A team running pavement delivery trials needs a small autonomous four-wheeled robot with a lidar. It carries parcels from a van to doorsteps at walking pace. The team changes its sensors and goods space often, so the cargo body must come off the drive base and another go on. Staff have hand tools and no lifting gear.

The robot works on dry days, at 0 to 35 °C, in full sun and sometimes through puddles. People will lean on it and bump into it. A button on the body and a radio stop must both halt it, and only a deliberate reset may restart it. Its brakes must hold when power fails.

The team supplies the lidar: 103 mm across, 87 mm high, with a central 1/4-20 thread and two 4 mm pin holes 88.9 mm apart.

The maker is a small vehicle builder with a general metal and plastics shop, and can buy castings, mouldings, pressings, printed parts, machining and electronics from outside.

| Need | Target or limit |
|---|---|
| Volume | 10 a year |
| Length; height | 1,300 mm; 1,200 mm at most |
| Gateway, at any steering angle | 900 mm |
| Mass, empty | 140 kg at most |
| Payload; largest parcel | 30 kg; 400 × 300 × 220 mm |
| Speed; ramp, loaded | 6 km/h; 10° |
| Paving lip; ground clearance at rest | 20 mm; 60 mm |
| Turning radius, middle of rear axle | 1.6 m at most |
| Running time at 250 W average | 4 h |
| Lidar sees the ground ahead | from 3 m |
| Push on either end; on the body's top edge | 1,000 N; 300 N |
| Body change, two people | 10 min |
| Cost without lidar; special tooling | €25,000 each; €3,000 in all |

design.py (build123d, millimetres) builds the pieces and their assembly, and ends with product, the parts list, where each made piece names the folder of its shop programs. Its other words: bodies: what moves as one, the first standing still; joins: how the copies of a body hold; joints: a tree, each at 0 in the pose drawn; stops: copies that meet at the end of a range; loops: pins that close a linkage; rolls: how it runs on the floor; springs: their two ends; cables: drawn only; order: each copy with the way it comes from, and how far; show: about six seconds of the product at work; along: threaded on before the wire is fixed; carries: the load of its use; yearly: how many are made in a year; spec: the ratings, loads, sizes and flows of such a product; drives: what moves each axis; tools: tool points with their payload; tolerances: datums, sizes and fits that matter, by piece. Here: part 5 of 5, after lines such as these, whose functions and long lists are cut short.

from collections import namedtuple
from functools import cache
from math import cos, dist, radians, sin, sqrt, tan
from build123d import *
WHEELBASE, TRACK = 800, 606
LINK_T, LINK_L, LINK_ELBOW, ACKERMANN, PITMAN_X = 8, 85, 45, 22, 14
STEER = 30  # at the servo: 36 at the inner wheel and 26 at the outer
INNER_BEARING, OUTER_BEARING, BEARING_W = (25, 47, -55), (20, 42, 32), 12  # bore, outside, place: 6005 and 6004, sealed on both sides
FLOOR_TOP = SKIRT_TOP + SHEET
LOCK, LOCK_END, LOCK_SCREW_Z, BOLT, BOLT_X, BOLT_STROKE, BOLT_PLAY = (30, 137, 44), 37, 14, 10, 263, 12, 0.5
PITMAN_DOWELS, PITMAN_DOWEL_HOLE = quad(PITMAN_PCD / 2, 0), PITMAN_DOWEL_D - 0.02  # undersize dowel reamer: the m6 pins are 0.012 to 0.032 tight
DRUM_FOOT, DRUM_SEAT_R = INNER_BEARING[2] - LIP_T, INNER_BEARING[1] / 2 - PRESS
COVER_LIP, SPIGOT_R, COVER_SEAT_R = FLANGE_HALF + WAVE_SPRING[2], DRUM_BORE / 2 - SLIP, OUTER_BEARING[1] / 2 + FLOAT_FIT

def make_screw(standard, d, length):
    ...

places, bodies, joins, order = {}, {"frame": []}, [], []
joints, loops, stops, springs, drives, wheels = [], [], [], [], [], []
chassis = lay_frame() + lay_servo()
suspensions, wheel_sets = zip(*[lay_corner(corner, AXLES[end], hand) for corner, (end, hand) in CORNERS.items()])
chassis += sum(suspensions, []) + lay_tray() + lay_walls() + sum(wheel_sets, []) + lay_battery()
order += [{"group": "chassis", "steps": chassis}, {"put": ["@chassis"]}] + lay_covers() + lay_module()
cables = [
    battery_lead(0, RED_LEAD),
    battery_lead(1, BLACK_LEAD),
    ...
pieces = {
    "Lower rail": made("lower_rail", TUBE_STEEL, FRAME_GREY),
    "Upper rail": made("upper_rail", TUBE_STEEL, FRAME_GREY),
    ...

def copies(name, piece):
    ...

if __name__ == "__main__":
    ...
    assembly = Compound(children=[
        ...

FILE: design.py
        *copies("Pane screw, locking patch", make_screw("ISO7380", 5, 10)),  # Pane screw, locking patch
        *copies("Door screw, locking patch", make_screw("ISO7380", 5, 16)),  # Door screw, locking patch
        *copies("Camera screw, locking patch", make_screw("ISO4762", 4, 8)),  # Camera screw, locking patch
        *copies("Lidar plate screw, locking patch", make_screw("ISO4762", 5, 16)),  # Lidar plate screw, locking patch
        *copies("Wall screw, locking patch", make_screw("ISO7380", 5, 8)),  # Wall screw, locking patch
        *copies("Duct screw, locking patch", make_screw("ISO7380", 5, 6)),  # Duct screw, locking patch
        *copies("Service cover screw, locking patch", make_screw("ISO7380", 4, 8)),  # Service cover screw, locking patch
    ])

product = {
    "name": "Autonomous wheeled delivery robot with lidar",
    "yearly": 10,
    "pieces": pieces,
    "bodies": bodies,
    "joins": joins,
    "joints": joints,
    "loops": loops,
    "stops": stops,
    "springs": springs,
    "drives": drives,
    "rolls": {"along": [0, -1, 0], "wheels": wheels},
    "tools": [{"on": "Floor-1", "at": [0, 150, FLOOR_TOP], "payload_kg": 30}],
    "carries": [{"on": ["Floor-1"], "newtons": 300}],
    "tolerances": {  # bearing seats: js5 on the axle; N6 in the drum and G6 in the cover, each drawn at the middle of its band
        "Axle": {"features": [{"at": [bore / 2, 0, z + BEARING_W / 2], "size": "js5"} for bore, _, z in (INNER_BEARING, OUTER_BEARING)]},
        "Wheel drum": {"features": [{"at": [DRUM_SEAT_R, 0, INNER_BEARING[2] + BEARING_W / 2], "size": "JS6"}]},
        "Wheel cover": {"features": [{"at": [COVER_SEAT_R, 0, OUTER_BEARING[2] + BEARING_W / 2], "size": "JS6"}]},
        "Pitman arm": {"features": [{"at": [x, y, LINK_T / 2], "position": 0.05} for x, y in PITMAN_DOWELS]},  # both dowels go in at once
    },
    "cables": cables,
    "order": order,
    "show": [
        {"move": {"roll": 150, "front left suspension": 8, "lidar": 90}, "seconds": 0.25},
        {"move": {"roll": 300, "front left suspension": 0, "lidar": 180}, "seconds": 0.25},
        {"move": {"roll": WHEELBASE, "lidar": 360}, "seconds": 0.5},
        {"move": {"roll": WHEELBASE + 150, "rear left suspension": 8, "lidar": 450}, "seconds": 0.25},
        {"move": {"roll": WHEELBASE + 300, "rear left suspension": 0, "lidar": 540}, "seconds": 0.25},
        {"move": {"steering": STEER, "lidar": 792}, "seconds": 0.7},
        {"move": {"steering": -STEER, "lidar": 1296}, "seconds": 1.4},
        {"move": {"steering": 0, "lidar": 1548}, "seconds": 0.7},
        {"move": {"door lock": BOLT_STROKE, "lidar": 1620}, "seconds": 0.2},
        {"move": {"door": 100, "lidar": 1944}, "seconds": 0.9},
        {"move": {"door": 0, "lidar": 2268}, "seconds": 0.9},
        {"move": {"door lock": 0, "lidar": 2340}, "seconds": 0.2},
    ],
    "spec": {"size": [1134, 737, 1096], "grams": 110000, "volts": 25.6, "watts": 250, "run_hours": 4, "use": "vehicle"},  # the mass is an estimate
}
